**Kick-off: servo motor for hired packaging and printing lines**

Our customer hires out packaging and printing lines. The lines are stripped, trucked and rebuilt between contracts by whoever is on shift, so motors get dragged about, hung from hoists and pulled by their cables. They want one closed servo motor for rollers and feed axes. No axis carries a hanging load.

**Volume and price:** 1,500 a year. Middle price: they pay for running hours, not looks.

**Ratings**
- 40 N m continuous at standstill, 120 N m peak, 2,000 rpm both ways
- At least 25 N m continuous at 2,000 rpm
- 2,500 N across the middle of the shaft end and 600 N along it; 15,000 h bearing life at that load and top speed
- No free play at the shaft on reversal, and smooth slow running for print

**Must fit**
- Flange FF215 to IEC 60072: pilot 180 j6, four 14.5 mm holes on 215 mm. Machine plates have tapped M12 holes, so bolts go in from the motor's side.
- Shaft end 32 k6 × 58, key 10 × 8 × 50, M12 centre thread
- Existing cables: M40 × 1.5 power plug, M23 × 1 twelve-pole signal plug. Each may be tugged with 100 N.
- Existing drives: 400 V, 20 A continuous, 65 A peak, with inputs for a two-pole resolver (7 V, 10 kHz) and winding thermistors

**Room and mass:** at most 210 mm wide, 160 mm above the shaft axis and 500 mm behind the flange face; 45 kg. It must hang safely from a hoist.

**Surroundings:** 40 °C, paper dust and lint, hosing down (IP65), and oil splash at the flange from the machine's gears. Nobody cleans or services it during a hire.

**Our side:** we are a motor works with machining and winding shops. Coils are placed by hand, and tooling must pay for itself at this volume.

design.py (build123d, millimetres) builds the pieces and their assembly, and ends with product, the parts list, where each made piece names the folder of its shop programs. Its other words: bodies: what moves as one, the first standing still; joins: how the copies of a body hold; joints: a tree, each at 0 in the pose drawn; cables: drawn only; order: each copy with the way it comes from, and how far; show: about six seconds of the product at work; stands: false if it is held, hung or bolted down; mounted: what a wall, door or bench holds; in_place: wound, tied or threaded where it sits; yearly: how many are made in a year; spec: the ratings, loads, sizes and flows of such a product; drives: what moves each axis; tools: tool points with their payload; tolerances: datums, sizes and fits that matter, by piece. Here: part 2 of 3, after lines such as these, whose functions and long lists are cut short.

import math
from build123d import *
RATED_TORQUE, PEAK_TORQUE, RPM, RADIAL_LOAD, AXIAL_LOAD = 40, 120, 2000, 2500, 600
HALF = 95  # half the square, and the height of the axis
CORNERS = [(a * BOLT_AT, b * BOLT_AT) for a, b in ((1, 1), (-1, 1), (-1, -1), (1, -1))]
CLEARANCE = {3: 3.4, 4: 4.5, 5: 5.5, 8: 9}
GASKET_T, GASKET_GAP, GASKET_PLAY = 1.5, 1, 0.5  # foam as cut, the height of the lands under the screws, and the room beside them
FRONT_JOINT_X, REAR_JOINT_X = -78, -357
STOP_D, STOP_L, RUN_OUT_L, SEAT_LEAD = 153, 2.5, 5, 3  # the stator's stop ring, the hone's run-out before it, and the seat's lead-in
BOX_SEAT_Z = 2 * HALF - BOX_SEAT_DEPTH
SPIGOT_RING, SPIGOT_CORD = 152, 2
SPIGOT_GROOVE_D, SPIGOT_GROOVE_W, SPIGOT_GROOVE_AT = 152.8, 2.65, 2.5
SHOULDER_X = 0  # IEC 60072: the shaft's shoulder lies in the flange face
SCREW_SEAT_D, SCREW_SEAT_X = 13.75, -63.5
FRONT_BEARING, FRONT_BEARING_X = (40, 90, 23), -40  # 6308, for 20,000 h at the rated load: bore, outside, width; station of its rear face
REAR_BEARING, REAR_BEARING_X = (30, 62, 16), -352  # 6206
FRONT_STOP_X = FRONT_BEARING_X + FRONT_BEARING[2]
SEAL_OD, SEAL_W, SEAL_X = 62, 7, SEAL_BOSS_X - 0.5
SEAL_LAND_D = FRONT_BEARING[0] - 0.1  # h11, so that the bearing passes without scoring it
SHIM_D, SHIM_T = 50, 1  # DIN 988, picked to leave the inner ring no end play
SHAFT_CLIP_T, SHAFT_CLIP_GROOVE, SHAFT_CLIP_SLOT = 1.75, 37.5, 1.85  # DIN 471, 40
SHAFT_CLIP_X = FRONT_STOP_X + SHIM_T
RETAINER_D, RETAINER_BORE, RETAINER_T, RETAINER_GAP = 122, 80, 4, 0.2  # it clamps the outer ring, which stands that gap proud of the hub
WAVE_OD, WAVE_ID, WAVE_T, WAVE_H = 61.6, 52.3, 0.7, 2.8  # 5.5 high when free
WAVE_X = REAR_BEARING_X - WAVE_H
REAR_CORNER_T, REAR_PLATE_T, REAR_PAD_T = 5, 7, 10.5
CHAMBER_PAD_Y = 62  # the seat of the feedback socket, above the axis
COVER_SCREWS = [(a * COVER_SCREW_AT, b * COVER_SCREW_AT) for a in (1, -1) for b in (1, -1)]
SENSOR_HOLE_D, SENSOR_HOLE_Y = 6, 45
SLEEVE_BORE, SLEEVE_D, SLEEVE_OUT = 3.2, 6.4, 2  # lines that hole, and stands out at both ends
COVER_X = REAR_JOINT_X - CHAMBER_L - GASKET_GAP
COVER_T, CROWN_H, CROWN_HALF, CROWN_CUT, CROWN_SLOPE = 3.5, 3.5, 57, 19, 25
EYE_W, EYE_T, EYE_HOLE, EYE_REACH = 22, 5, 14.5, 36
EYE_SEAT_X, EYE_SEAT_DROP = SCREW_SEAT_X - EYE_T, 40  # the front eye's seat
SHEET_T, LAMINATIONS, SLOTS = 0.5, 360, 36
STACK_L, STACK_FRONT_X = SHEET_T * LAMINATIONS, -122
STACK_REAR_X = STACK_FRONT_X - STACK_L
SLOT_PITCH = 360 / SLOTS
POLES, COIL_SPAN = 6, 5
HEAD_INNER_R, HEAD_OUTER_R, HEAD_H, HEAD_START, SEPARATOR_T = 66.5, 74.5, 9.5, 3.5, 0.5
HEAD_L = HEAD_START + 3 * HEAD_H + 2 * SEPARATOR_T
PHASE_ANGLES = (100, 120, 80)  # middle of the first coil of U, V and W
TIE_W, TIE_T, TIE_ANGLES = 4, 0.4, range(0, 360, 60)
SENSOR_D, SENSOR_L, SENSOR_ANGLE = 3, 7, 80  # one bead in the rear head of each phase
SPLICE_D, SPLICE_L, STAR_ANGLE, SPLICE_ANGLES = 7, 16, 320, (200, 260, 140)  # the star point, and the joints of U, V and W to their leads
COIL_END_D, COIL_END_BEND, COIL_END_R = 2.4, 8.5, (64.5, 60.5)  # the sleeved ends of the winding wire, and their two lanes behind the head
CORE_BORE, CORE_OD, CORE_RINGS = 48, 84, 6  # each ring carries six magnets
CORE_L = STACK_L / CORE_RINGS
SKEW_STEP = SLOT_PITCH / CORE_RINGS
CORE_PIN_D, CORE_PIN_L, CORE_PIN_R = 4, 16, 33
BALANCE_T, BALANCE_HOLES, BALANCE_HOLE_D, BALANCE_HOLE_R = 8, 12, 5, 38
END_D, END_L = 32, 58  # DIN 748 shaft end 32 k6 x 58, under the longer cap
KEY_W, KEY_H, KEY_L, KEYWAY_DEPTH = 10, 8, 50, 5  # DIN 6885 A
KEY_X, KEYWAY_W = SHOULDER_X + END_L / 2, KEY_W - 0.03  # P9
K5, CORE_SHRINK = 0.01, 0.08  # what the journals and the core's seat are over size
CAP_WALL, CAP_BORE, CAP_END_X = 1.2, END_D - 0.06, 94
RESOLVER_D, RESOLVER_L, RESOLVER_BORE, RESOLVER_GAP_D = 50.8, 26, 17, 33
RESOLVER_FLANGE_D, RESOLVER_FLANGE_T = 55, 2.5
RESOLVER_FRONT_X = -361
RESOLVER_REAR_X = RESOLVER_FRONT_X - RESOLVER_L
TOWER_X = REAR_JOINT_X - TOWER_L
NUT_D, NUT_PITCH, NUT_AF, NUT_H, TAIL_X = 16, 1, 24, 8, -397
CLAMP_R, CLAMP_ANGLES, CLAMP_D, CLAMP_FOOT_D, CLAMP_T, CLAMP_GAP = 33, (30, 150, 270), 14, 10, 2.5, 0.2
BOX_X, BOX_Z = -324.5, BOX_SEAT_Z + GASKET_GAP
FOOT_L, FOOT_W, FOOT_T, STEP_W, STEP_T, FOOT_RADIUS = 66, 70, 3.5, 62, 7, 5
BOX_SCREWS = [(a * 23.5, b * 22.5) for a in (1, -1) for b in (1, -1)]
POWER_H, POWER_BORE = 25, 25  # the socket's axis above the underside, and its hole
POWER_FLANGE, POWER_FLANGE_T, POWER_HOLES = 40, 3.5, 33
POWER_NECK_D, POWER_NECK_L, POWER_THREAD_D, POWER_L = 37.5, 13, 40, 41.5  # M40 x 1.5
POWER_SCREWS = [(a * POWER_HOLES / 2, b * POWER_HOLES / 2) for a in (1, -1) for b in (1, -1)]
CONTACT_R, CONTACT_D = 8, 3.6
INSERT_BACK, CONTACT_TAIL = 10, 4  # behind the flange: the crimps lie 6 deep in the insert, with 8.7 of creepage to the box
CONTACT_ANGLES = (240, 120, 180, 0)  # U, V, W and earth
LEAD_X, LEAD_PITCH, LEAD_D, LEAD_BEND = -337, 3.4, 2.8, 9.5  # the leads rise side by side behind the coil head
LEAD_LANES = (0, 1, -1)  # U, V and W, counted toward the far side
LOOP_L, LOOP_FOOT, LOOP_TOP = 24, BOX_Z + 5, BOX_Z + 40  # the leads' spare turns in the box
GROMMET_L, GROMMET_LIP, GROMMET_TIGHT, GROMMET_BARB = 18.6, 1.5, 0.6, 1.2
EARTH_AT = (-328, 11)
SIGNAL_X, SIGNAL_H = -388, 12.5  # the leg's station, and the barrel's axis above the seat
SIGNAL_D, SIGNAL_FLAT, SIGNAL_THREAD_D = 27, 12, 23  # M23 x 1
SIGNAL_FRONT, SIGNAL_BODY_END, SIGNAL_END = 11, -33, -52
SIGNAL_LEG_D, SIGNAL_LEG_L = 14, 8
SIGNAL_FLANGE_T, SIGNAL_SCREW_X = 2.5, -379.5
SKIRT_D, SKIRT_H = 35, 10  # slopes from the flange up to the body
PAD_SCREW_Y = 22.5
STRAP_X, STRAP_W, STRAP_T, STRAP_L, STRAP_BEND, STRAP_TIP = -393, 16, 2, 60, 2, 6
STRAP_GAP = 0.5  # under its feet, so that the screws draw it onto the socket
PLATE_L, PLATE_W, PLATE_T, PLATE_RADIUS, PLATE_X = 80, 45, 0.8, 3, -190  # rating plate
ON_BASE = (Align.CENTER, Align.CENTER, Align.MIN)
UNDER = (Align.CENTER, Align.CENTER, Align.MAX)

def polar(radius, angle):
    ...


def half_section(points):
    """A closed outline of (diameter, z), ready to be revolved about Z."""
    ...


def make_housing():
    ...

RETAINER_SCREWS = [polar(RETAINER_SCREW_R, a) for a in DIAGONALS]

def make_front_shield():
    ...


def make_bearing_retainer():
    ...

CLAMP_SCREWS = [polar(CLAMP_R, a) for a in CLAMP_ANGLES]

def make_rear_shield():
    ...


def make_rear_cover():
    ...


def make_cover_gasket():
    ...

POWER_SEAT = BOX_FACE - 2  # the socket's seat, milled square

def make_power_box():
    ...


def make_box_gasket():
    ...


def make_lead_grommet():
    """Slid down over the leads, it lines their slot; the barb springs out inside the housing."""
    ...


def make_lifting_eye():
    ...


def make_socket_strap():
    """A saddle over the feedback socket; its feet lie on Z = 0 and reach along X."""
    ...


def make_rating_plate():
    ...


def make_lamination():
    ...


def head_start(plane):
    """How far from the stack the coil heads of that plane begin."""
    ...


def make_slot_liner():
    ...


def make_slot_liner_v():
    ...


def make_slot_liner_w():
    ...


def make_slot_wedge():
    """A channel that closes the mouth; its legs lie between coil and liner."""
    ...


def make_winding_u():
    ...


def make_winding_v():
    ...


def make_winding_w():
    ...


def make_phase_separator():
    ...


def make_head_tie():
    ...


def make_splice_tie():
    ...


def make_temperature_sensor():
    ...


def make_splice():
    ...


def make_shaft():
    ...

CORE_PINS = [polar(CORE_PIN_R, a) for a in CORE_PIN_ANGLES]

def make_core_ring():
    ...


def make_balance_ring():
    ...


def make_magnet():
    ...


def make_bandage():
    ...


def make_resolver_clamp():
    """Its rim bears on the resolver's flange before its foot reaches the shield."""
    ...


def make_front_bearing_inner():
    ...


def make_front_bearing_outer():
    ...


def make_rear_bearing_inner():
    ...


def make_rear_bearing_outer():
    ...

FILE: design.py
def make_shaft_seal():
    """Its back lies on Z = 0; the sprung lip faces +Z, the side that the oil or water comes from."""
    r, h, w = SEAL_LAND_D / 2, (SEAL_OD - SEAL_LAND_D) / 2, SEAL_W
    ring = [(0.93, 0), (1, 0.1), (1, 0.9), (0.93, 1), (0.76, 1), (0.72, 0.95), (0.72, 0.28)]
    lip = [(0.3, 0.28), (0.25, 0.42), (0.3, 0.56), (0.3, 0.76), (0.36, 0.8), (0.36, 0.88), (0.3, 0.95), (0.23, 0.95), (0, 0.72), (0.205, 0.28), (0.22, 0)]
    with BuildPart() as seal:
        with BuildSketch(Plane.XZ):
            Polygon(*[(r + a * h, b * w) for a, b in ring], *[(r + a * w, b * w) for a, b in lip], align=None)
            Polygon(*[(r + a * w, b * w) for a, b in ((0.25, 0.02), (0.25, 0.2), (0, 0.1), (0, 0.04))], align=None)  # the second lip keeps the grease
            with Locations((r + 0.34 * w, 0.66 * w)):
                Circle(0.07 * w)  # the garter spring
        revolve(axis=Axis.Z)
    return seal.part


def make_shaft_circlip():
    inner, lug, back, hole, wide, gap = SHAFT_CLIP_GROOVE / 2, 6, 4.4, 2.5, 5, 5.6
    across = gap / 2 + wide / 2
    with BuildPart() as ring:
        with BuildSketch() as flat:
            with Locations((0, 0.2 * back)):
                Circle(inner + 0.8 * back)
            with Locations((-across, -0.6 * inner), (across, -0.6 * inner)):
                Rectangle(wide, inner + lug, align=(Align.CENTER, Align.MAX))
            Circle(inner + lug, mode=Mode.INTERSECT)
            Circle(inner, mode=Mode.SUBTRACT)
            Rectangle(gap, inner + 2 * lug, align=(Align.CENTER, Align.MAX), mode=Mode.SUBTRACT)
            fillet(flat.vertices(), 0.15 * back)
            down = math.sqrt((inner + lug - hole) ** 2 - across**2)
            with Locations((-across, -down), (across, -down)):
                Circle(hole / 2, mode=Mode.SUBTRACT)
        extrude(amount=SHAFT_CLIP_T)
    return ring.part


def make_shim_ring():
    with BuildPart() as shim:
        Cylinder(SHIM_D / 2, SHIM_T, align=ON_BASE)
        Hole(FRONT_BEARING[0] / 2 + 0.05)
    return shim.part


def make_wave_spring():
    wave = (WAVE_H - WAVE_T) / 2
    rims = [Edge.make_spline([(*polar(d / 2, a), wave + wave * math.cos(math.radians(3 * a))) for a in range(0, 360, 10)], periodic=True) for d in (WAVE_ID, WAVE_OD)]
    with BuildPart() as spring:
        extrude(Face.make_surface_from_curves(*rims), amount=WAVE_T, dir=(0, 0, 1))
    return spring.part


def make_key():
    with BuildPart() as key:
        with BuildSketch():
            SlotOverall(KEY_L, KEY_W)
        extrude(amount=KEY_H)
        chamfer(key.edges().group_by(Axis.Z)[0] + key.edges().group_by(Axis.Z)[-1], 0.5)
    return key.part


def make_shaft_cap():
    """Pushed on for transport, up to the shoulder; the channel for the key lies underneath."""
    length, crest = CAP_END_X - SHOULDER_X, END_D / 2 - KEYWAY_DEPTH + KEY_H
    with BuildPart() as cap:
        for wall, mode in ((CAP_WALL, Mode.ADD), (0, Mode.SUBTRACT)):
            with BuildSketch():
                Circle(CAP_BORE / 2 + wall)
                Rectangle(KEY_W + 0.4 + 2 * wall, crest + 0.2 + wall, align=(Align.CENTER, Align.MAX))
            extrude(amount=length - CAP_WALL + wall, mode=mode)
            if wall:
                fillet(cap.edges().group_by(Axis.Z)[-1], 1.5)
    return cap.part


def make_resolver_stator():
    """Built rearward from its front face."""
    flange = RESOLVER_FRONT_X - TOWER_X
    with BuildPart() as stator:
        revolve(half_section([(RESOLVER_GAP_D + 0.6, 0), (RESOLVER_D - 1, 0), (RESOLVER_D, 0.5), (RESOLVER_D, flange), (RESOLVER_FLANGE_D, flange),
                              (RESOLVER_FLANGE_D, flange + RESOLVER_FLANGE_T), (RESOLVER_D, flange + RESOLVER_FLANGE_T),
                              (RESOLVER_D, RESOLVER_L), (RESOLVER_GAP_D + 0.6, RESOLVER_L)]), Axis.Z)
    return stator.part


def make_resolver_rotor():
    with BuildPart() as rotor:
        revolve(half_section([(RESOLVER_BORE, 0), (23, 0), (23, 2), (RESOLVER_GAP_D, 2), (RESOLVER_GAP_D, RESOLVER_L - 2), (23, RESOLVER_L - 2),
                              (23, RESOLVER_L), (RESOLVER_BORE, RESOLVER_L)]), Axis.Z)
    return rotor.part


def make_resolver_nut():
    with BuildPart() as nut:
        with BuildSketch():
            RegularPolygon(NUT_AF / 2, 6, major_radius=False)
        extrude(amount=NUT_H)
        revolve(half_section([(NUT_D, 0), (NUT_AF, 0), (NUT_AF + 4, 1.5), (NUT_AF + 4, NUT_H - 1.5), (NUT_AF, NUT_H), (NUT_D, NUT_H)]), Axis.Z, mode=Mode.INTERSECT)
    return nut.part


SOCKET_CORD, SOCKET_GROOVE_W, SOCKET_GROOVE_H = 1.5, 2.1, 1.15
POWER_RING, SIGNAL_RING = 28, 16
POWER_INSERT_D, POWER_INSERT_STEP, POWER_INSERT_H, POWER_MOUTH_D = 24.6, 12, 18, 35


def ring_groove(bore):
    """The face groove for an O-ring of that bore."""
    inner, outer = bore + SOCKET_CORD - SOCKET_GROOVE_W, bore + SOCKET_CORD + SOCKET_GROOVE_W
    return half_section([(inner, 0), (outer, 0), (outer, SOCKET_GROOVE_H), (inner, SOCKET_GROOVE_H)])


def make_power_socket_base():
    """Flange on Z = 0, neck toward +Z."""
    with BuildPart() as base:
        with BuildSketch():
            RectangleRounded(POWER_FLANGE, POWER_FLANGE, 4)
            with Locations(*POWER_SCREWS):
                Circle(CLEARANCE[3] / 2, mode=Mode.SUBTRACT)
        extrude(amount=POWER_FLANGE_T)
        Cylinder(POWER_NECK_D / 2, POWER_NECK_L, align=ON_BASE)
        with Locations((0, 0, POWER_NECK_L)):
            CounterBoreHole(POWER_INSERT_D / 2, POWER_MOUTH_D / 2, POWER_NECK_L - POWER_INSERT_STEP)
        revolve(ring_groove(POWER_RING), Axis.Z, mode=Mode.SUBTRACT)
    return base.part


def make_power_socket_barrel():
    thread = [p for k in range(7) for p in ((POWER_THREAD_D - 1.5, 29 + 1.5 * k), (POWER_THREAD_D, 29.6 + 1.5 * k), (POWER_THREAD_D, 29.9 + 1.5 * k))]
    with BuildPart() as barrel:
        revolve(half_section([(POWER_MOUTH_D, POWER_NECK_L), (38.8, POWER_NECK_L), (38.8, 23), (39.4, 23.5), (39.4, 26.5), (37, 26.5), (37, 29), *thread,
                              (POWER_THREAD_D - 1.5, POWER_L - 2), (POWER_THREAD_D - 2, POWER_L), (POWER_MOUTH_D, POWER_L)]), Axis.Z)
        with Locations((0, 19.4, POWER_NECK_L)):  # the mark for the plug's key
            Box(1, 1.2, 10, align=ON_BASE, mode=Mode.SUBTRACT)
        with Locations((0, POWER_MOUTH_D / 2, POWER_INSERT_H + 2)):  # the key
            Box(3, 2.4, 16, align=ON_BASE)
    return barrel.part


def make_power_socket_insert():
    with BuildPart() as insert:
        revolve(half_section([(0, -INSERT_BACK), (POWER_INSERT_D, -INSERT_BACK), (POWER_INSERT_D, POWER_INSERT_STEP), (POWER_MOUTH_D, POWER_INSERT_STEP),
                              (POWER_MOUTH_D, POWER_INSERT_H), (0, POWER_INSERT_H)]), Axis.Z)
        with Locations(*[polar(CONTACT_R, a) for a in CONTACT_ANGLES]):
            Hole(CONTACT_D / 2)
        with Locations((0, 0, POWER_INSERT_H)), PolarLocations(CONTACT_R, 2, -60, 240):  # two empty seats, for a brake's contacts
            Cylinder(1, 10, align=UNDER, mode=Mode.SUBTRACT)
    return insert.part


def make_power_contact():
    with BuildPart() as contact:
        with Locations((0, 0, -CONTACT_TAIL)):
            Cylinder(CONTACT_D / 2, CONTACT_TAIL + POWER_INSERT_H + 15, align=ON_BASE)
        fillet(contact.edges().sort_by(Axis.Z)[-1], 1.5)
    return contact.part


SIGNAL_MOUTH_D, SIGNAL_MOUTH_L, SIGNAL_INSERT_L, SIGNAL_SLEEVE_D = 20, 16, 10, 22
SIGNAL_INSERT_END = SIGNAL_END + SIGNAL_MOUTH_L + SIGNAL_INSERT_L


def make_signal_socket_body():
    """Angled socket: the foot lies on Z = 0, the leg points down at the origin and the mouth toward -X."""
    screw = SIGNAL_SCREW_X - SIGNAL_X
    barrel = Plane((0, 0, SIGNAL_H), x_dir=(0, 1, 0), z_dir=(1, 0, 0))
    outline = [(0, SIGNAL_BODY_END), (SIGNAL_D - 3, SIGNAL_BODY_END), (SIGNAL_D, SIGNAL_BODY_END + 3), (SIGNAL_D, SIGNAL_FRONT - 3),
               (SIGNAL_D - 5, SIGNAL_FRONT), (0, SIGNAL_FRONT)]
    with BuildPart() as skirt:
        revolve(half_section([(0, 0), (SKIRT_D, 0), (SKIRT_D, SIGNAL_FLANGE_T), (2 * SIGNAL_FRONT, SKIRT_H), (0, SKIRT_H)]), Axis.Z)
        split(bisect_by=Plane.YZ.offset(screw - 5))
    with BuildPart() as body:
        revolve(barrel * half_section(outline), Axis(barrel.origin, barrel.z_dir))
        with BuildSketch(barrel):
            RegularPolygon(SIGNAL_FLAT, 6, major_radius=False)
        extrude(amount=SIGNAL_END, both=True, mode=Mode.INTERSECT)
        Cone(SIGNAL_D / 2 - 0.3, SIGNAL_FRONT - 0.5, SIGNAL_H + 4, align=ON_BASE)
        add(skirt.part)
        with BuildSketch():
            with Locations((screw, 0)):
                SlotCenterToCenter(2 * PAD_SCREW_Y, 10, rotation=90)
                with GridLocations(0, 2 * PAD_SCREW_Y, 1, 2):
                    Circle(CLEARANCE[4] / 2, mode=Mode.SUBTRACT)
        extrude(amount=SIGNAL_FLANGE_T)
        Cylinder(SIGNAL_LEG_D / 2 - 0.1, SIGNAL_LEG_L, align=UNDER)
        revolve(ring_groove(SIGNAL_RING), Axis.Z, mode=Mode.SUBTRACT)
        with Locations(barrel.offset(SIGNAL_BODY_END)):
            Cylinder(SIGNAL_SLEEVE_D / 2, SIGNAL_INSERT_END - SIGNAL_BODY_END, align=ON_BASE, mode=Mode.SUBTRACT)
            Cylinder(8, 6 - SIGNAL_BODY_END, align=ON_BASE, mode=Mode.SUBTRACT)  # the way of the wires
        with Locations((0, 0, -SIGNAL_LEG_L)):
            Cylinder(SIGNAL_LEG_D / 2 - 1.2, SIGNAL_LEG_L + SIGNAL_H, align=ON_BASE, mode=Mode.SUBTRACT)
    return body.part


def make_signal_socket_nose():
    """The turned sleeve with the M23 x 1 coupling thread and the groove for the plug's seal."""
    with BuildPart() as nose:
        revolve(half_section([(SIGNAL_MOUTH_D, SIGNAL_END), (SIGNAL_THREAD_D - 1.4, SIGNAL_END), (SIGNAL_THREAD_D, SIGNAL_END + 0.7), (SIGNAL_THREAD_D, -39),
                              (21.2, -39), (21.2, -37), (23.6, -37), (23.6, -35.8), (22, -35.4), (22, -34.4), (23.6, -34), (23.6, SIGNAL_BODY_END),
                              (SIGNAL_SLEEVE_D, SIGNAL_BODY_END), (SIGNAL_SLEEVE_D, SIGNAL_INSERT_END), (SIGNAL_MOUTH_D, SIGNAL_INSERT_END)]), Axis.Z)
    return nose.part


SIGNAL_PINS = [polar(6.5, 40 * k) for k in range(9)] + [polar(2.4, 120 * k) for k in range(3)]


def make_signal_socket_insert():
    """Twelve pins toward -Z."""
    with BuildPart() as insert:
        Cylinder(SIGNAL_MOUTH_D / 2, SIGNAL_INSERT_L, align=ON_BASE)
        with Locations(*SIGNAL_PINS):
            Cylinder(0.5, 9, align=UNDER)
    return insert.part


def o_ring(bore, cord):
    with BuildPart() as ring:
        Torus((bore + cord) / 2, cord / 2)
    return ring.part


def make_shield_o_ring():
    return o_ring(SPIGOT_RING, SPIGOT_CORD)


def make_power_o_ring():
    return o_ring(POWER_RING, SOCKET_CORD)


def make_signal_o_ring():
    return o_ring(SIGNAL_RING, SOCKET_CORD)


LUG_T, LUG_REACH, LUG_TUBE = 1.6, 14, 4.2


def make_earth_lug():
    with BuildPart() as lug:
        with BuildSketch():
            Circle(4)
            Rectangle(8, 3.6, align=(Align.MIN, Align.CENTER))
            Circle(2.15, mode=Mode.SUBTRACT)
        extrude(amount=LUG_T)
        with BuildSketch(Plane.YZ.offset(LUG_REACH)):
            with Locations((0, LUG_TUBE / 2)):
                Circle(LUG_TUBE / 2)
                Circle(1.3, mode=Mode.SUBTRACT)
        extrude(amount=-8)
    return lug.part


def make_sensor_sleeve():
    with BuildPart() as sleeve:
        Cylinder(SLEEVE_D / 2, REAR_PLATE_T + 2 * SLEEVE_OUT, align=ON_BASE)
        Hole(SLEEVE_BORE / 2)
    return sleeve.part


def make_core_pin():
    """ISO 8752, as closed in its hole."""
    bore, end = CORE_PIN_D - 1.6, CORE_PIN_D - 0.8
    with BuildPart() as pin:
        revolve(half_section([(bore, 0), (end, 0), (CORE_PIN_D, 0.75), (CORE_PIN_D, CORE_PIN_L - 0.75), (end, CORE_PIN_L), (bore, CORE_PIN_L)]), Axis.Z)
        Box(CORE_PIN_D, 0.5, CORE_PIN_L, align=(Align.MIN, Align.CENTER, Align.MIN), mode=Mode.SUBTRACT)
    return pin.part


WASHER_T, EARTH_WASHER_T, TOOTHED_T = 2, 1.2, 0.5


def make_toothed_washer():
    """DIN 6798 A for M4, pressed flat."""
    with BuildPart() as washer:
        with BuildSketch():
            Circle(4)
            Circle(2.15, mode=Mode.SUBTRACT)
            with PolarLocations(4, 11):
                Rectangle(2, 0.4, mode=Mode.SUBTRACT)
        extrude(amount=TOOTHED_T)
    return washer.part


def lock_washer(bore, outside, thick):
    """DIN 7980, pressed flat."""
    with BuildPart() as washer:
        Cylinder(outside / 2, thick, align=ON_BASE)
        Hole(bore / 2)
        with Locations(Location((outside / 2, 0, thick / 2), (30, 0, 0))):
            Box(outside / 2 + 1, 0.35, 4 * thick, mode=Mode.SUBTRACT)
    return washer.part


def make_spring_washer():
    return lock_washer(8.1, 12.7, WASHER_T)


def make_earth_washer():
    return lock_washer(4.1, 7, EARTH_WASHER_T)


def cap_screw(d, length):
    """ISO 4762."""
    head, key = {3: (5.5, 2.5), 4: (7, 3), 5: (8.5, 4), 8: (13, 6)}[d]
    with BuildPart() as screw:
        revolve(half_section([(0, -length), (0.8 * d, -length), (d, 0.1 * d - length), (d, 0), (head, 0), (head, 0.9 * d), (head - 0.2 * d, d), (0, d)]), Axis.Z)
        with BuildSketch(Plane.XY.offset(d)):
            RegularPolygon(key / 2, 6, major_radius=False)
        extrude(amount=-0.55 * d, mode=Mode.SUBTRACT)
    return screw.part


def pan_screw(d, length):
    """ISO 7045."""
    head, high = {3: (5.6, 2.4), 4: (8, 3.1)}[d]
    with BuildPart() as screw:
        Cylinder(head / 2, high, align=ON_BASE)
        fillet(screw.edges().sort_by(Axis.Z)[-1], 0.55 * high)
        revolve(half_section([(0, -length), (0.8 * d, -length), (d, 0.1 * d - length), (d, 0), (0, 0)]), Axis.Z)
        with BuildSketch(Plane.XY.offset(high)):
            Rectangle(d, d / 4)
            Rectangle(d / 4, d)
        extrude(amount=-0.6 * high, mode=Mode.SUBTRACT)
    return screw.part


def make_screw_m8x35():
    return cap_screw(8, 35)


def make_screw_m8x30():
    return cap_screw(8, 30)


def make_screw_m8x25():
    return cap_screw(8, 25)


def make_screw_m5x16():
    return cap_screw(5, 16)


def make_screw_m4x16():
    return cap_screw(4, 16)


def make_screw_m4x12():
    return cap_screw(4, 12)


def make_screw_m3x12():
    return cap_screw(3, 12)


def make_pan_screw_m4x10():
    return pan_screw(4, 10)


def make_pan_screw_m3x8():
    return pan_screw(3, 8)


# ---------------------------------------------------------------- assembly


def forward(x, u=0, v=0, turn=0):
    """A place at station x, u to the far side and v above the axis, with Z toward the shaft end."""
    return Plane((x, u, HALF + v), x_dir=(0, 1, 0), z_dir=(1, 0, 0)).location * Rot(Z=turn)


def rearward(x, u=0, v=0):
    return forward(x, u, v) * Rot(Y=180)


def point(x, radius, angle):
    u, v = polar(radius, angle)
    return [x, u, HALF + v]


SEAT_Z = HALF + CHAMBER_PAD_Y
POWER_X, POWER_V = BOX_X + POWER_SEAT, BOX_Z + POWER_H - HALF
HEAD_R = (HEAD_INNER_R + HEAD_OUTER_R) / 2
HEAD_END_X = STACK_REAR_X - HEAD_L
REAR_SEAT_X = REAR_JOINT_X - REAR_CORNER_T
SLOT_ANGLES = [SLOT_PITCH * (k + 0.5) for k in range(SLOTS)]
COIL_SIDES = (COIL_SPAN * SLOT_PITCH / 2, -COIL_SPAN * SLOT_PITCH / 2)
PHASE_SLOTS = [[a for a in SLOT_ANGLES if any((a - first - side) % (360 / POLES) == 0 for side in COIL_SIDES)] for first in PHASE_ANGLES]
SENSORS_X = [STACK_REAR_X - head_start(plane) - HEAD_H / 2 for plane in range(3)]
SKEW = [SKEW_STEP * (k - (CORE_RINGS - 1) / 2) for k in range(CORE_RINGS)]
CORE_PLACES = [forward(STACK_REAR_X + k * CORE_L, turn=skew + 180 * k) for k, skew in enumerate(SKEW)]
RING_AT = SPIGOT_GROOVE_AT + SPIGOT_GROOVE_W / 2

if __name__ == "__main__":
    lamination, wedge, magnet, core_pin = make_lamination(), make_slot_wedge(), make_magnet(), make_core_pin()
    liner, liner_v, liner_w = make_slot_liner(), make_slot_liner_v(), make_slot_liner_w()
    sensor, splice, splice_tie, toothed = make_temperature_sensor(), make_splice(), make_splice_tie(), make_toothed_washer()
    separator, tie, core, balance = make_phase_separator(), make_head_tie(), make_core_ring(), make_balance_ring()
    eye, washer, clamp, contact, shield_ring = make_lifting_eye(), make_spring_washer(), make_resolver_clamp(), make_power_contact(), make_shield_o_ring()
    m8x35, m8x25, m4x16, m4x12, m3x12 = make_screw_m8x35(), make_screw_m8x25(), make_screw_m4x16(), make_screw_m4x12(), make_screw_m3x12()
    m5x16, pan_m4, pan_m3 = make_screw_m5x16(), make_pan_screw_m4x10(), make_pan_screw_m3x8()
    assembly = Compound(children=[
        forward(REAR_JOINT_X) * make_housing(),  # Housing-1
        forward(0) * make_front_shield(),  # Front shield-1
        forward(REAR_JOINT_X) * make_rear_shield(),  # Rear shield-1
        forward(COVER_X) * make_rear_cover(),  # Rear cover-1
        forward(COVER_X - (GASKET_T - GASKET_GAP) / 2) * make_cover_gasket(),  # Cover gasket-1
        *[forward(x) * shield_ring for x in (FRONT_JOINT_X - RING_AT, REAR_JOINT_X + RING_AT)],  # Shield O-ring
        forward(EYE_SEAT_X, *CORNERS[0]) * eye,  # Lifting eye-1
        rearward(REAR_SEAT_X, *CORNERS[1]) * eye,  # Lifting eye-2
        *[forward(SCREW_SEAT_X, *c) * washer for c in CORNERS],  # Spring washer
        *[rearward(REAR_SEAT_X - EYE_T * (c == CORNERS[1]), *c) * washer for c in CORNERS],  # Spring washer
        *[forward(SCREW_SEAT_X + WASHER_T, *c) * m8x35 for c in CORNERS],  # Front screw
        *[rearward(REAR_SEAT_X - WASHER_T, *c) * m8x25 for c in CORNERS if c != CORNERS[1]],  # Rear screw
        rearward(REAR_SEAT_X - EYE_T - WASHER_T, *CORNERS[1]) * make_screw_m8x30(),  # Eye screw-1
        *[rearward(COVER_X - COVER_T, *c) * m4x12 for c in COVER_SCREWS],  # Cover screw
        Plane((PLATE_X, -HALF, HALF), x_dir=(1, 0, 0), z_dir=(0, -1, 0)).location * make_rating_plate(),  # Rating plate-1
        *[forward(STACK_FRONT_X - (k + 1) * SHEET_T) * lamination for k in range(LAMINATIONS)],  # Lamination
        *[forward(STACK_REAR_X, turn=a) * liner for a in PHASE_SLOTS[0]],  # Slot liner
        *[forward(STACK_REAR_X, turn=a) * liner_v for a in PHASE_SLOTS[1]],  # Slot liner V
        *[forward(STACK_REAR_X, turn=a) * liner_w for a in PHASE_SLOTS[2]],  # Slot liner W
        *[forward(STACK_REAR_X, turn=a) * wedge for slots in PHASE_SLOTS for a in slots],  # Slot wedge
        forward(STACK_REAR_X, turn=PHASE_ANGLES[0]) * make_winding_u(),  # Winding U-1
        forward(STACK_REAR_X, turn=PHASE_ANGLES[1]) * make_winding_v(),  # Winding V-1
        forward(STACK_REAR_X, turn=PHASE_ANGLES[2]) * make_winding_w(),  # Winding W-1
        *[p * separator for k in (0, 1) for p in (forward(STACK_FRONT_X + head_start(k) + HEAD_H), rearward(STACK_REAR_X - head_start(k) - HEAD_H))],  # Phase separator
        *[forward(x + way * (HEAD_START + HEAD_L) / 2, turn=a) * Pos(X=HEAD_R) * tie for x, way in ((STACK_FRONT_X, 1), (STACK_REAR_X, -1)) for a in TIE_ANGLES],  # Head tie
        *[forward(x, turn=SENSOR_ANGLE) * Pos(X=HEAD_INNER_R + SENSOR_L / 2) * Rot(Z=90) * sensor for x in SENSORS_X],  # Temperature sensor
        forward(HEAD_END_X - SPLICE_D / 2, turn=STAR_ANGLE) * Pos(X=HEAD_R) * splice,  # Star splice-1
        *[forward(HEAD_END_X - SPLICE_D / 2, turn=a) * Pos(X=HEAD_R) * splice for a in SPLICE_ANGLES],  # Phase splice
        *[forward(STACK_REAR_X - (HEAD_START + HEAD_L + SPLICE_D) / 2, turn=a) * Pos(X=HEAD_R) * splice_tie for a in (STAR_ANGLE, *SPLICE_ANGLES)],  # Splice tie
        rearward(REAR_JOINT_X + SLEEVE_OUT, 0, SENSOR_HOLE_Y) * make_sensor_sleeve(),  # Sensor sleeve-1
        forward(0) * make_shaft(),  # Shaft-1
        *[place * core for place in CORE_PLACES],  # Core ring
        *[place * Pos(*CORE_PINS[1], CORE_L - CORE_PIN_L / 2) * core_pin for place in CORE_PLACES[:-1]],  # Core pin
        *[forward(x) * balance for x in (STACK_FRONT_X, STACK_REAR_X - BALANCE_T)],  # Balance ring
        *[forward(STACK_REAR_X + k * CORE_L, turn=skew + p * 360 / POLES) * magnet for k, skew in enumerate(SKEW) for p in range(POLES)],  # Magnet
        forward(STACK_REAR_X - BALANCE_T / 2) * make_bandage(),  # Bandage-1
        Plane((KEY_X, 0, HALF - END_D / 2 + KEYWAY_DEPTH), x_dir=(1, 0, 0), z_dir=(0, 0, -1)).location * make_key(),  # Key-1
        forward(SHOULDER_X) * make_shaft_cap(),  # Shaft cap-1
        forward(FRONT_BEARING_X) * make_front_bearing_inner(),  # Front bearing inner-1
        forward(FRONT_BEARING_X) * make_front_bearing_outer(),  # Front bearing outer-1
        forward(REAR_BEARING_X) * make_rear_bearing_inner(),  # Rear bearing inner-1
        forward(REAR_BEARING_X) * make_rear_bearing_outer(),  # Rear bearing outer-1
        forward(FRONT_STOP_X) * make_shim_ring(),  # Shim ring-1
        forward(SHAFT_CLIP_X) * make_shaft_circlip(),  # Shaft circlip-1
        forward(FRONT_BEARING_X - RETAINER_T) * make_bearing_retainer(),  # Bearing retainer-1
        *[rearward(FRONT_BEARING_X - RETAINER_T, *c) * m5x16 for c in RETAINER_SCREWS],  # Retainer screw
        forward(WAVE_X) * make_wave_spring(),  # Wave spring-1
        forward(SEAL_X - SEAL_W) * make_shaft_seal(),  # Shaft seal-1
        rearward(RESOLVER_FRONT_X) * make_resolver_stator(),  # Resolver stator-1
        rearward(RESOLVER_FRONT_X) * make_resolver_rotor(),  # Resolver rotor-1
        rearward(RESOLVER_REAR_X) * make_resolver_nut(),  # Resolver nut-1
        *[rearward(TOWER_X, *c) * clamp for c in CLAMP_SCREWS],  # Resolver clamp
        *[rearward(TOWER_X - RESOLVER_FLANGE_T - CLAMP_T, *c) * m3x12 for c in CLAMP_SCREWS],  # Clamp screw
        Pos(SIGNAL_X, 0, SEAT_Z) * make_signal_socket_body(),  # Feedback socket body-1
        forward(SIGNAL_X, 0, CHAMBER_PAD_Y + SIGNAL_H) * make_signal_socket_nose(),  # Feedback socket nose-1
        forward(SIGNAL_X + SIGNAL_END + SIGNAL_MOUTH_L, 0, CHAMBER_PAD_Y + SIGNAL_H) * make_signal_socket_insert(),  # Feedback socket insert-1
        Pos(SIGNAL_X, 0, SEAT_Z + SOCKET_GROOVE_H / 2) * make_signal_o_ring(),  # Feedback O-ring-1
        Pos(STRAP_X, 0, SEAT_Z + STRAP_GAP) * Rot(Z=90) * make_socket_strap(),  # Socket strap-1
        *[Pos(STRAP_X, s * PAD_SCREW_Y, SEAT_Z + STRAP_GAP + STRAP_T) * pan_m4 for s in (1, -1)],  # Strap screw
        *[Pos(SIGNAL_SCREW_X, s * PAD_SCREW_Y, SEAT_Z + SIGNAL_FLANGE_T) * pan_m4 for s in (1, -1)],  # Feedback screw
        Pos(BOX_X, 0, BOX_Z) * make_power_box(),  # Power box-1
        Pos(BOX_X, 0, BOX_Z - (GASKET_T + GASKET_GAP) / 2) * make_box_gasket(),  # Box gasket-1
        *[Pos(BOX_X + x, y, BOX_Z + STEP_T) * toothed for x, y in BOX_SCREWS],  # Toothed washer
        *[Pos(BOX_X + x, y, BOX_Z + STEP_T + TOOTHED_T) * m4x16 for x, y in BOX_SCREWS],  # Box screw
        Pos(LEAD_X, 0, BOX_SEAT_Z) * Rot(Z=90) * make_lead_grommet(),  # Lead grommet-1
        Pos(*EARTH_AT, BOX_SEAT_Z) * make_earth_lug(),  # Earth lug-1
        Pos(*EARTH_AT, BOX_SEAT_Z + LUG_T) * make_earth_washer(),  # Earth washer-1
        Pos(*EARTH_AT, BOX_SEAT_Z + LUG_T + EARTH_WASHER_T) * pan_m4,  # Earth screw-1
        forward(POWER_X, 0, POWER_V) * make_power_socket_base(),  # Power socket base-1
        forward(POWER_X, 0, POWER_V) * make_power_socket_barrel(),  # Power socket barrel-1
        forward(POWER_X, 0, POWER_V) * make_power_socket_insert(),  # Power socket insert-1
        *[forward(POWER_X, 0, POWER_V, a) * Pos(X=CONTACT_R) * contact for a in CONTACT_ANGLES],  # Power contact
        forward(POWER_X + SOCKET_GROOVE_H / 2, 0, POWER_V) * make_power_o_ring(),  # Power O-ring-1
        *[forward(POWER_X + POWER_FLANGE_T, u, POWER_V + v) * pan_m3 for u, v in POWER_SCREWS],  # Socket screw
    ])


def copies(name, count, first=1):
    return [f"{name}-{k}" for k in range(first, first + count)]


def put(names, way, travel):
    return {"put": [names] if isinstance(names, str) else names, "from": way, "travel": travel}


def made(folder, material, finish):
    return {"folder": folder, "material": material, "finish": finish}


def bought(name, material, finish, grams):
    return {"bought": name, "material": material, "finish": finish, "grams": grams}


def shaft_seat(nominal, x, band):
    """A ground seat at station x; its limits are counted from the size as drawn."""
    return {"at": [(nominal + K5) / 2, 0, x], "size": [round(limit - K5, 3) for limit in band]}


def wire(d, colour, *stations):
    return {"d": d, "finish": f"{colour} plastic", "through": [["frame", [round(v, 2) for v in at], [round(v, 3) for v in way]] for at, way in stations]}


def around(angle, way=1):
    return [0, *polar(way, angle + 90)]


def lane(x, radius, angle, way):
    return point(x, radius, angle), around(angle, way)


def splice_mouth(angle, side, x, across=0):
    """A place in the open end of a splice, which faces round the head toward that side."""
    return [a + b for a, b in zip(point(x, HEAD_R + across, angle), around(angle, side * SPLICE_L / 2))]


def to_contact(k):
    """Into the back of the power socket's insert, and on to a contact's crimp."""
    u, v = polar(CONTACT_R, CONTACT_ANGLES[k])
    return [([POWER_X - back, u, HALF + POWER_V + v], FRONT) for back in (INSERT_BACK, CONTACT_TAIL)]


def coil_end(k, angle, x, radius, way):
    """The sleeved end of a phase's wire, from a coil side into its lane behind the head."""
    start = STACK_REAR_X - head_start(k) - HEAD_H + 0.5
    bend = min(COIL_END_BEND, start - x)
    return [(point(start, radius, angle), REAR), *[(point(x + bend, radius, angle), REAR)] * (start - x > bend),
            lane(x, radius, angle + way * math.degrees(bend / radius), way)]


def coil_lane(k, angle, x, radius, splice, way, mouth):
    """From a coil side round the head to the mouth of a splice."""
    first, last = angle + 20 * way, splice - 27 * way
    count = math.ceil(abs(last - first) / 45)
    run = [lane(x, radius, first + (last - first) * n / count, way) for n in range(count + 1)]
    return wire(COIL_END_D, "white", *coil_end(k, angle, x, radius, way), *run, (mouth, around(splice, way)))

def star_lead(k):
    """From the last coil of a phase to the star point."""
    across, along = polar(1.6, 60 - 120 * k)
    mouth = splice_mouth(STAR_ANGLE, 1, HEAD_END_X - SPLICE_D / 2 + along, across)
    return coil_lane(k, PHASE_ANGLES[k] - 360 / POLES + COIL_SIDES[0], HEAD_END_X - (2, 5, 8)[k], COIL_END_R[k == 2], STAR_ANGLE - 360, -1, mouth)


def phase_tail(k):
    """From the first coil of a phase to its splice; that of W lies on its own head."""
    x, angle, splice = HEAD_END_X - 1.8, PHASE_ANGLES[k] + COIL_SIDES[0], SPLICE_ANGLES[k]
    mouth = splice_mouth(splice, -1, x)
    if k < 2:
        return coil_lane(k, angle, x, COIL_END_R[k], splice, 1, mouth)
    return wire(COIL_END_D, "white", lane(HEAD_END_X - COIL_END_D / 2, HEAD_R, angle, 1), lane(x, HEAD_R, angle + 10, 1), (mouth, around(splice)))


def phase_lead(k, colour):
    """From its splice round the coil head and up through the grommet. A spare turn in the box lets it be drawn out through the socket's hole."""
    x, y, foot, splice = HEAD_END_X - 5.2, LEAD_LANES[k] * LEAD_PITCH, BOX_SEAT_Z - GROMMET_L, SPLICE_ANGLES[k]
    centre = (-LEAD_PITCH - LEAD_BEND, foot - HALF)  # of the bends, in which the three leads nest
    radius, top = math.hypot(*centre) - (y - centre[0]), math.degrees(math.atan2(centre[1], centre[0]))
    count = math.ceil((splice - 27 - top) / 45)
    run = [lane(x if n else LEAD_X - 1.8, radius, top + (splice - 27 - top) * n / count, -1) for n in range(count, -1, -1)]
    arch, shift, low = LOOP_L / 2, 3 * LEAD_PITCH + 1, LOOP_FOOT + LEAD_BEND
    middle = LEAD_X + LOOP_L - LEAD_BEND
    loop = [([LEAD_X, y, LOOP_TOP - arch], ABOVE), ([LEAD_X + arch, y, LOOP_TOP], FRONT), ([LEAD_X + LOOP_L, y, LOOP_TOP - arch], BELOW),
            ([LEAD_X + LOOP_L, y - 1, low], [0, *polar(1, 258)]), ([middle, y - shift / 2, LOOP_FOOT], [*polar(1, 202), 0]),
            ([middle - LEAD_BEND, y + 1 - shift, low], [0, *polar(1, 102)]), ([middle, y - shift, low + LEAD_BEND], FRONT)]
    return wire(LEAD_D, colour, (splice_mouth(splice, -1, x), around(splice, -1)), *run, ([LEAD_X, y, foot], ABOVE), *loop, *to_contact(k))


def to_signal_pin(x, y, pin):
    """Up the leg of the feedback socket and along its barrel to a pin."""
    u, v = SIGNAL_PINS[pin]
    axis = SEAT_Z + SIGNAL_H
    return [([x, y, SEAT_Z - SIGNAL_LEG_L], ABOVE), ([x, y, axis - 7], ABOVE), ([x - 7, y, axis + 0.75 * (x - SIGNAL_X)], REAR),
            ([SIGNAL_X + SIGNAL_INSERT_END, u, axis + v], REAR)]


def resolver_lead(k, colour):
    """A good quarter turn round the resolver, so that its stator can be turned to the winding's zero."""
    x, y, out = SIGNAL_X + 3.8 - 1.6 * (k // 3), 1.8 * (1 - k % 3), 205
    ring, start = RESOLVER_D / 2 + 13.5 - y, out - math.degrees(2 * y / RESOLVER_D)
    return wire(1.1, colour, (point(x, RESOLVER_D / 2, start), [0, *polar(1, out)]), *[(point(x, ring, a), around(a, -1)) for a in (out - 22, 145, 104)],
                ([x, y, HALF + SENSOR_HOLE_Y + 2], ABOVE), *to_signal_pin(x, y, (1, 2, 3, 0, 9, 4)[k]))


def bead_end(plane, side):
    """One of the two wires at the inner end of a phase's sensor."""
    return point(SENSORS_X[plane] + 0.6 * side, HEAD_INNER_R, SENSOR_ANGLE)


def sensor_link(plane):
    """Joins a phase's sensor to the next in series."""
    bow = (SENSORS_X[plane] - SENSORS_X[plane + 1]) / 2
    return wire(1.1, "yellow", (bead_end(plane, -1), INWARD), (point(SENSORS_X[plane] - bow, HEAD_INNER_R + 0.6 - bow, SENSOR_ANGLE), REAR),
                (bead_end(plane + 1, 1), OUTWARD))


def sensor_lead(side, colour):
    """From the first or the last sensor through the sleeve in the rear shield, and in a bow to the feedback socket."""
    y, level, x, bow = 0.8 * side, HALF + SENSOR_HOLE_Y, SIGNAL_X - 1.5, 7
    plane, bend = (2, 4) if side > 0 else (0, 11)
    start = bead_end(plane, -side)
    run = [(point(at, HEAD_INNER_R - bend, SENSOR_ANGLE), REAR) for at in [start[0] - bend] + [HEAD_END_X] * (side < 0)]
    return wire(1.1, colour, (start, INWARD), *run, ([REAR_JOINT_X + SLEEVE_OUT + 1, y, level], REAR),
                ([x + 3 * bow, y, level], REAR), ([x + 2 * bow + y, bow, level], FAR), ([x + bow, 4 * bow + y, level - 4], REAR),
                ([x - y, 2 * bow, level - 4], NEAR), *to_signal_pin(x - y, 2.5 * y, 7 if side > 0 else 6))


def earth_lead():
    """From the lug to its contact, with a spare turn like the phases'."""
    x, y, low, bend = EARTH_AT[0] + LUG_REACH, EARTH_AT[1], BOX_SEAT_Z + LUG_TUBE / 2, LEAD_BEND
    high, last = LOOP_TOP - bend, to_contact(3)[0][0][1]
    return wire(LEAD_D, "#7fb53a", ([x, y, low], FRONT), ([x + bend, y + 0.3, low + bend], ABOVE), ([x + bend, y + 0.3, high], ABOVE), ([x, y, LOOP_TOP], REAR),
                ([x - bend, (y + last) / 2, high], [0, *polar(1, 260)]), ([x, last, high - bend], FRONT), *to_contact(3))


INWARD, OUTWARD = [0, *polar(-1, SENSOR_ANGLE)], [0, *polar(1, SENSOR_ANGLE)]
FRONT, REAR, FAR, NEAR, ABOVE, BELOW = [1, 0, 0], [-1, 0, 0], [0, 1, 0], [0, -1, 0], [0, 0, 1], [0, 0, -1]
BLACK, BLACK_SCREW = "#26272a paint", "blackened steel"
STACK = copies("Lamination", LAMINATIONS)
LINERS = [liner for name in ("Slot liner", "Slot liner V", "Slot liner W") for liner in copies(name, SLOTS // 3)]
WEDGES, MAGNETS = copies("Slot wedge", SLOTS), copies("Magnet", POLES * CORE_RINGS)
CORES, PINS = copies("Core ring", CORE_RINGS), copies("Core pin", CORE_RINGS - 1)
TIES, SENSORS = [*copies("Head tie", 2 * len(TIE_ANGLES)), *copies("Splice tie", 4)], copies("Temperature sensor", 3)
SPLICES = ["Star splice-1", *copies("Phase splice", 3)]
WINDINGS = ["Winding U-1", "Winding V-1", "Winding W-1"]
POWER_SOCKET = "circular power socket M40 x 1.5, straight, square flange, 6 poles, 630 V 70 A"
SIGNAL_SOCKET = "circular signal socket M23 x 1, angled, flange, 12 poles, 160 V 7 A"
RESOLVER = "frameless brushless resolver size 21, 2 poles, 7 V 10 kHz, bore 17"
WIRE = "enamelled copper winding wire 3 x 1.12, grade 2, 200 C, wound as six coils of 13 turns"
MOTOR_GRADE = "clearance C3, polyurea grease for 150 C"

product = {
    "name": "Synchronous servo motor, frame size 100",
    "yearly": 1500,
    "pieces": {
        "Housing": made("housing", "aluminium 6063-T6", BLACK),
        "Front shield": made("front_shield", "aluminium A356", BLACK),
        "Rear shield": made("rear_shield", "aluminium A356", BLACK),
        "Rear cover": made("rear_cover", "aluminium A356", BLACK),
        "Power box": made("power_box", "aluminium A356", BLACK),
        "Cover gasket": made("cover_gasket", "foam", "black rubber"),  # both gaskets are closed-cell EPDM foam
        "Box gasket": made("box_gasket", "foam", "black rubber"),
        "Lead grommet": made("lead_grommet", "silicone", "#b5482f rubber"),
        "Lifting eye": made("lifting_eye", "structural steel S355", BLACK),
        "Socket strap": made("socket_strap", "stainless steel 304", "stainless steel"),
        "Rating plate": made("rating_plate", "aluminium 1050-H14", "aluminium"),
        "Lamination": made("lamination", "electrical steel M400-50A", "steel"),
        "Phase separator": made("phase_separator", "PET", "#efe9d6 plastic"),  # class F laminate: polyester film faced with aramid paper
        "Shaft": made("shaft", "steel C45", "steel"),
        "Bearing retainer": made("bearing_retainer", "structural steel S355", "zinc steel"),
        "Core ring": made("core_ring", "sintered steel", "steel"),
        "Balance ring": made("balance_ring", "aluminium 6061-T6", "aluminium"),
        "Resolver clamp": made("resolver_clamp", "stainless steel 303", "stainless steel"),
        "Slot liner": bought("slot liner, aramid paper 0.25, class H, 191 long", "aramid paper", "#efe9d6 plastic", 1.6),
        "Slot liner V": bought("slot liner, aramid paper 0.25, class H, 211 long", "aramid paper", "#efe9d6 plastic", 1.8),
        "Slot liner W": bought("slot liner, aramid paper 0.25, class H, 231 long", "aramid paper", "#efe9d6 plastic", 1.9),
        "Slot wedge": bought("formed slot wedge, channel section, aramid paper 0.3, class H", "aramid paper", "#c9b46a plastic", 0.5),
        # Only the wire is bought. All coils come off one former, so the phases are equal; their heads are drawn in three planes
        "Winding U": bought(WIRE, "copper", "copper", 1270),
        "Winding V": bought(WIRE, "copper", "copper", 1270),
        "Winding W": bought(WIRE, "copper", "copper", 1270),
        "Head tie": bought("glass lacing tape 4 mm", "glass fabric", "white fabric", 0.2),
        "Splice tie": bought("glass lacing tape 4 mm", "glass fabric", "white fabric", 0.2),
        "Temperature sensor": bought("PTC winding thermistor DIN 44082, 150 C, sleeved bead, sold as three in series", "silicone", "white plastic", 0.2),
        "Sensor sleeve": bought(f"silicone sleeving {SLEEVE_BORE} x {SLEEVE_D}, cut to length", "silicone", "#b5482f rubber", 0.3),
        "Star splice": bought("closed crimp splice 10 mm2, sleeved, 60 A", "copper, tinned", "white plastic", 2.5),
        "Phase splice": bought("closed crimp splice 6 mm2, sleeved, 60 A", "copper, tinned", "white plastic", 2.5),
        "Core pin": bought("slotted spring pin ISO 8752 4 x 16, heavy duty", "spring steel", "oiled spring steel", 0.9),
        "Magnet": bought("arc magnet R46 x R42 x 50 deg x 30, neodymium N38UH, 180 C, radially oriented, unmagnetised", "neodymium", "nickel", 34.5),
        "Bandage": bought("aramid banding tape with epoxy, wound 0.6 thick", "aramid fabric", "#c8a93c plastic", 43),
        "Front bearing inner": bought(f"ball bearing 6308-2RS, 40 x 90 x 23, {MOTOR_GRADE}", "bearing steel", "steel", 315),
        "Front bearing outer": bought(f"ball bearing 6308-2RS, 40 x 90 x 23, {MOTOR_GRADE}", "bearing steel", "steel", 315),
        "Rear bearing inner": bought(f"ball bearing 6206-2RS, 30 x 62 x 16, {MOTOR_GRADE}", "bearing steel", "steel", 95),
        "Rear bearing outer": bought(f"ball bearing 6206-2RS, 30 x 62 x 16, {MOTOR_GRADE}", "bearing steel", "steel", 105),
        "Shaft circlip": bought("shaft circlip DIN 471 40 x 1.75, groove 37.5 x 1.85", "spring steel", "blackened spring steel", 6),
        "Shim ring": bought("shim ring 40 x 50 x 1, steel, DIN 988", "steel strip, cold rolled", "steel", 5.5),
        "Wave spring": bought("wave spring washer for bearing 6206, 61.6 x 52.3 x 0.7, 120 N", "spring steel", "bright steel", 4.6),
        "Shaft seal": bought("rotary shaft seal 40 x 62 x 7, type AS, fkm, greased between its two lips", "rubber FKM", "#5a3a2c rubber", 27),
        "Key": bought("parallel key DIN6885 A 10 x 8 x 50, steel C45", "steel C45", "bright steel", 30),
        "Shaft cap": bought("protective cap for keyed shaft ends of 32, long pattern", "LDPE", "#c6dc2a plastic", 11),
        "Resolver stator": bought(RESOLVER, "stainless steel, laminations, copper", "steel", 170),
        "Resolver rotor": bought(RESOLVER, "stainless steel, laminations, copper", "copper", 85),
        "Resolver nut": {**bought("self-locking thin nut M16 x 1, prevailing torque, all metal", "steel", "zinc steel", 18),
                         "threads": [{"male": False, "d": NUT_D, "pitch": NUT_PITCH, "from": [0, 0, 0], "to": [0, 0, NUT_H]}]},
        "Power socket base": bought(POWER_SOCKET, "zinc", BLACK, 60),
        "Power socket barrel": bought(POWER_SOCKET, "brass", "nickel", 55),
        "Power socket insert": bought(POWER_SOCKET, "PBT-GF30 V0", "#d9772b plastic", 20),
        "Power contact": bought(POWER_SOCKET, "brass", "gold", 3.5),
        "Feedback socket body": bought(SIGNAL_SOCKET, "zinc", BLACK, 107),
        "Feedback socket nose": bought(SIGNAL_SOCKET, "brass", "nickel", 19),
        "Feedback socket insert": bought(SIGNAL_SOCKET, "PBT-GF30 V0", "#2f6b45 plastic", 6),
        "Earth lug": bought("bare ring terminal 2.5 mm2, M4", "copper, tinned", "tin", 1.2),
        "Shield O-ring": {"bought": f"ORING {SPIGOT_RING}x{SPIGOT_CORD}"},
        "Power O-ring": {"bought": f"ORING {POWER_RING}x{SOCKET_CORD}"},
        "Feedback O-ring": {"bought": f"ORING {SIGNAL_RING}x{SOCKET_CORD}"},
        "Spring washer": bought("spring lock washer M8, DIN 7980, square section, 8.1 x 12.7 x 2", "spring steel", BLACK_SCREW, 1.1),
        "Earth washer": bought("spring lock washer M4, DIN 7980, square section, 4.1 x 7 x 1.2", "spring steel", "zinc steel", 0.2),
        "Toothed washer": bought("serrated lock washer M4, DIN 6798 A, 4.3 x 8 x 0.5", "spring steel", "zinc steel", 0.15),
        "Front screw": {"bought": "ISO4762 M8x35", "finish": BLACK_SCREW},
        "Rear screw": {"bought": "ISO4762 M8x25", "finish": BLACK_SCREW},
        "Eye screw": {"bought": "ISO4762 M8x30", "finish": BLACK_SCREW},
        # The M3 to M5 screws, but for the earth screw and the box's, are set with threadlocker, which isn't listed as a join
        "Retainer screw": {"bought": "ISO4762 M5x16"},
        "Cover screw": {"bought": "ISO4762 M4x12", "finish": BLACK_SCREW},
        "Box screw": {"bought": "ISO4762 M4x16", "finish": BLACK_SCREW},
        "Clamp screw": {"bought": "ISO4762 M3x12"},
        "Strap screw": {"bought": "ISO7045 M4x10", "finish": BLACK_SCREW},
        "Feedback screw": {"bought": "ISO7045 M4x10", "finish": BLACK_SCREW},
        "Earth screw": {"bought": "ISO7045 M4x10", "finish": "zinc steel"},
        "Socket screw": {"bought": "ISO7045 M3x8", "finish": "zinc steel"},
    },
    "bodies": {
        "frame": ["Housing-1"],
        "rotor": ["Shaft-1", *CORES, *PINS, "Balance ring-1", "Balance ring-2", *MAGNETS, "Bandage-1", "Key-1", "Shaft cap-1", "Shaft circlip-1",
                  "Shim ring-1", "Front bearing inner-1", "Rear bearing inner-1", "Resolver rotor-1", "Resolver nut-1"],
    },
    "joins": [
        *[[a, b, "weld"] for a, b in zip(STACK, STACK[1:])],  # six laser seams, in the grooves of the rim
        *[[sheet, "Housing-1", "press"] for sheet in STACK[round(RUN_OUT_L / SHEET_T):]],  # the welded pack is shrunk in; its first sheets lie over the run-out
        # Impregnating varnish bonds liners, wedges, coils, separators, sensors and splices to all that they touch; one neighbour of each is listed
        *[[liner, STACK[0], "glue"] for liner in LINERS],
        *[[strip, WINDINGS[3 * k // SLOTS], "glue"] for strips in (LINERS, WEDGES) for k, strip in enumerate(strips)],
        *[[separator, "Winding V-1", "glue"] for separator in copies("Phase separator", 4)],
        *[[tie, "Winding W-1", "tie"] for tie in TIES],  # each goes round all three phases
        *[[sensor, winding, "glue"] for sensor, winding in zip(SENSORS, WINDINGS)],
        *[[splice, "Winding W-1", "glue"] for splice in SPLICES],
        *[[pin, ring, "press"] for k, pin in enumerate(PINS) for ring in CORES[k:k + 2]],
        *[[ring, "Shaft-1", "press"] for ring in (*CORES, "Balance ring-1", "Balance ring-2")],  # shrunk on hot
        *[[part, "Shaft-1", "press"] for part in ("Front bearing inner-1", "Rear bearing inner-1", "Key-1", "Shaft cap-1")],
        *[[magnet, CORES[k // POLES], "glue"] for k, magnet in enumerate(MAGNETS)],
        *[["Bandage-1", ring, "glue"] for ring in copies("Balance ring", 2)],  # its resin bonds it to the magnets too
        ["Shaft circlip-1", "Shaft-1", "snap"],
        ["Shaft seal-1", "Front shield-1", "press"],  # its rubber rim is sold 0.3 over size and is drawn as fitted
        ["Lead grommet-1", "Housing-1", "press"],
        ["Sensor sleeve-1", "Rear shield-1", "press"],
        ["Socket strap-1", "Feedback socket body-1", "clamp"],
        ["Rating plate-1", "Housing-1", "glue"],
    ],
    "joints": [{"name": "shaft", "type": "hinge", "on": "frame", "moves": "rotor", "at": [FRONT_BEARING_X, 0, HALF], "axis": FRONT}],
    # 2.2 N m an ampere when hot: 18 A, and 56 A at the peak. The rated torque is that at standstill, and falls to 30 N m at 2000 rpm;
    "drives": [{"joint": "shaft", "by": ["Winding U-1", "Magnet-1"], "rated": RATED_TORQUE, "peak": PEAK_TORQUE, "speed": 6 * RPM, "brake": False}],
    "tools": [{"on": "Shaft-1", "at": [KEY_X, 0, HALF], "payload_kg": RADIAL_LOAD / 10}],  # no weight, but the pull of a belt or pinion
    # Power: three phases of 0 to 400 V from the inverter in the cabinet (540 V link), 18 A, 56 A peak, on three contacts of the M40 socket;
    #   2.5 mm2 ETFE leads take them to the splices of windings U, V and W, whose other ends meet in the star splice. V and W are wound the
    #   other way round from U, which sets the phases 120 electrical degrees apart. The cabinet holds the fuses; the inverter limits the current.
    # Earth: the fourth contact, which the socket bonds to its shell, by a 2.5 mm2 lead to the lug on the housing's bare seat. The box's bare
    #   lands lie on that seat too, and toothed washers under its screws bite through its paint. The socket, the shields and the cover lie
    #   metal to metal on masked faces.
    # Resolver: 7 V, 10 kHz, 50 mA from the inverter on R1 and R3; sine and cosine come back on S1 to S4; six pins of the M23 socket.
    # Temperature sensors: three in series, 2.5 V from the inverter's PTC input, on two more pins of the M23 socket; any phase trips it at 150 C.
    # The stop button acts on the inverter's safe torque off. The motor has no brake, fan or circuit board.
    "cables": [
        *[phase_lead(k, colour) for k, colour in enumerate(("brown", "black", "grey"))],
        *[phase_tail(k) for k in range(3)],
        *[star_lead(k) for k in range(3)],
        earth_lead(),
        *[resolver_lead(k, colour) for k, colour in enumerate(("#f0b0b0", "#f0e8b0", "red", "black", "yellow", "blue"))],
        sensor_lead(1, "brown"),
        sensor_lead(-1, "white"),
        *[sensor_link(plane) for plane in range(2)],
    ],
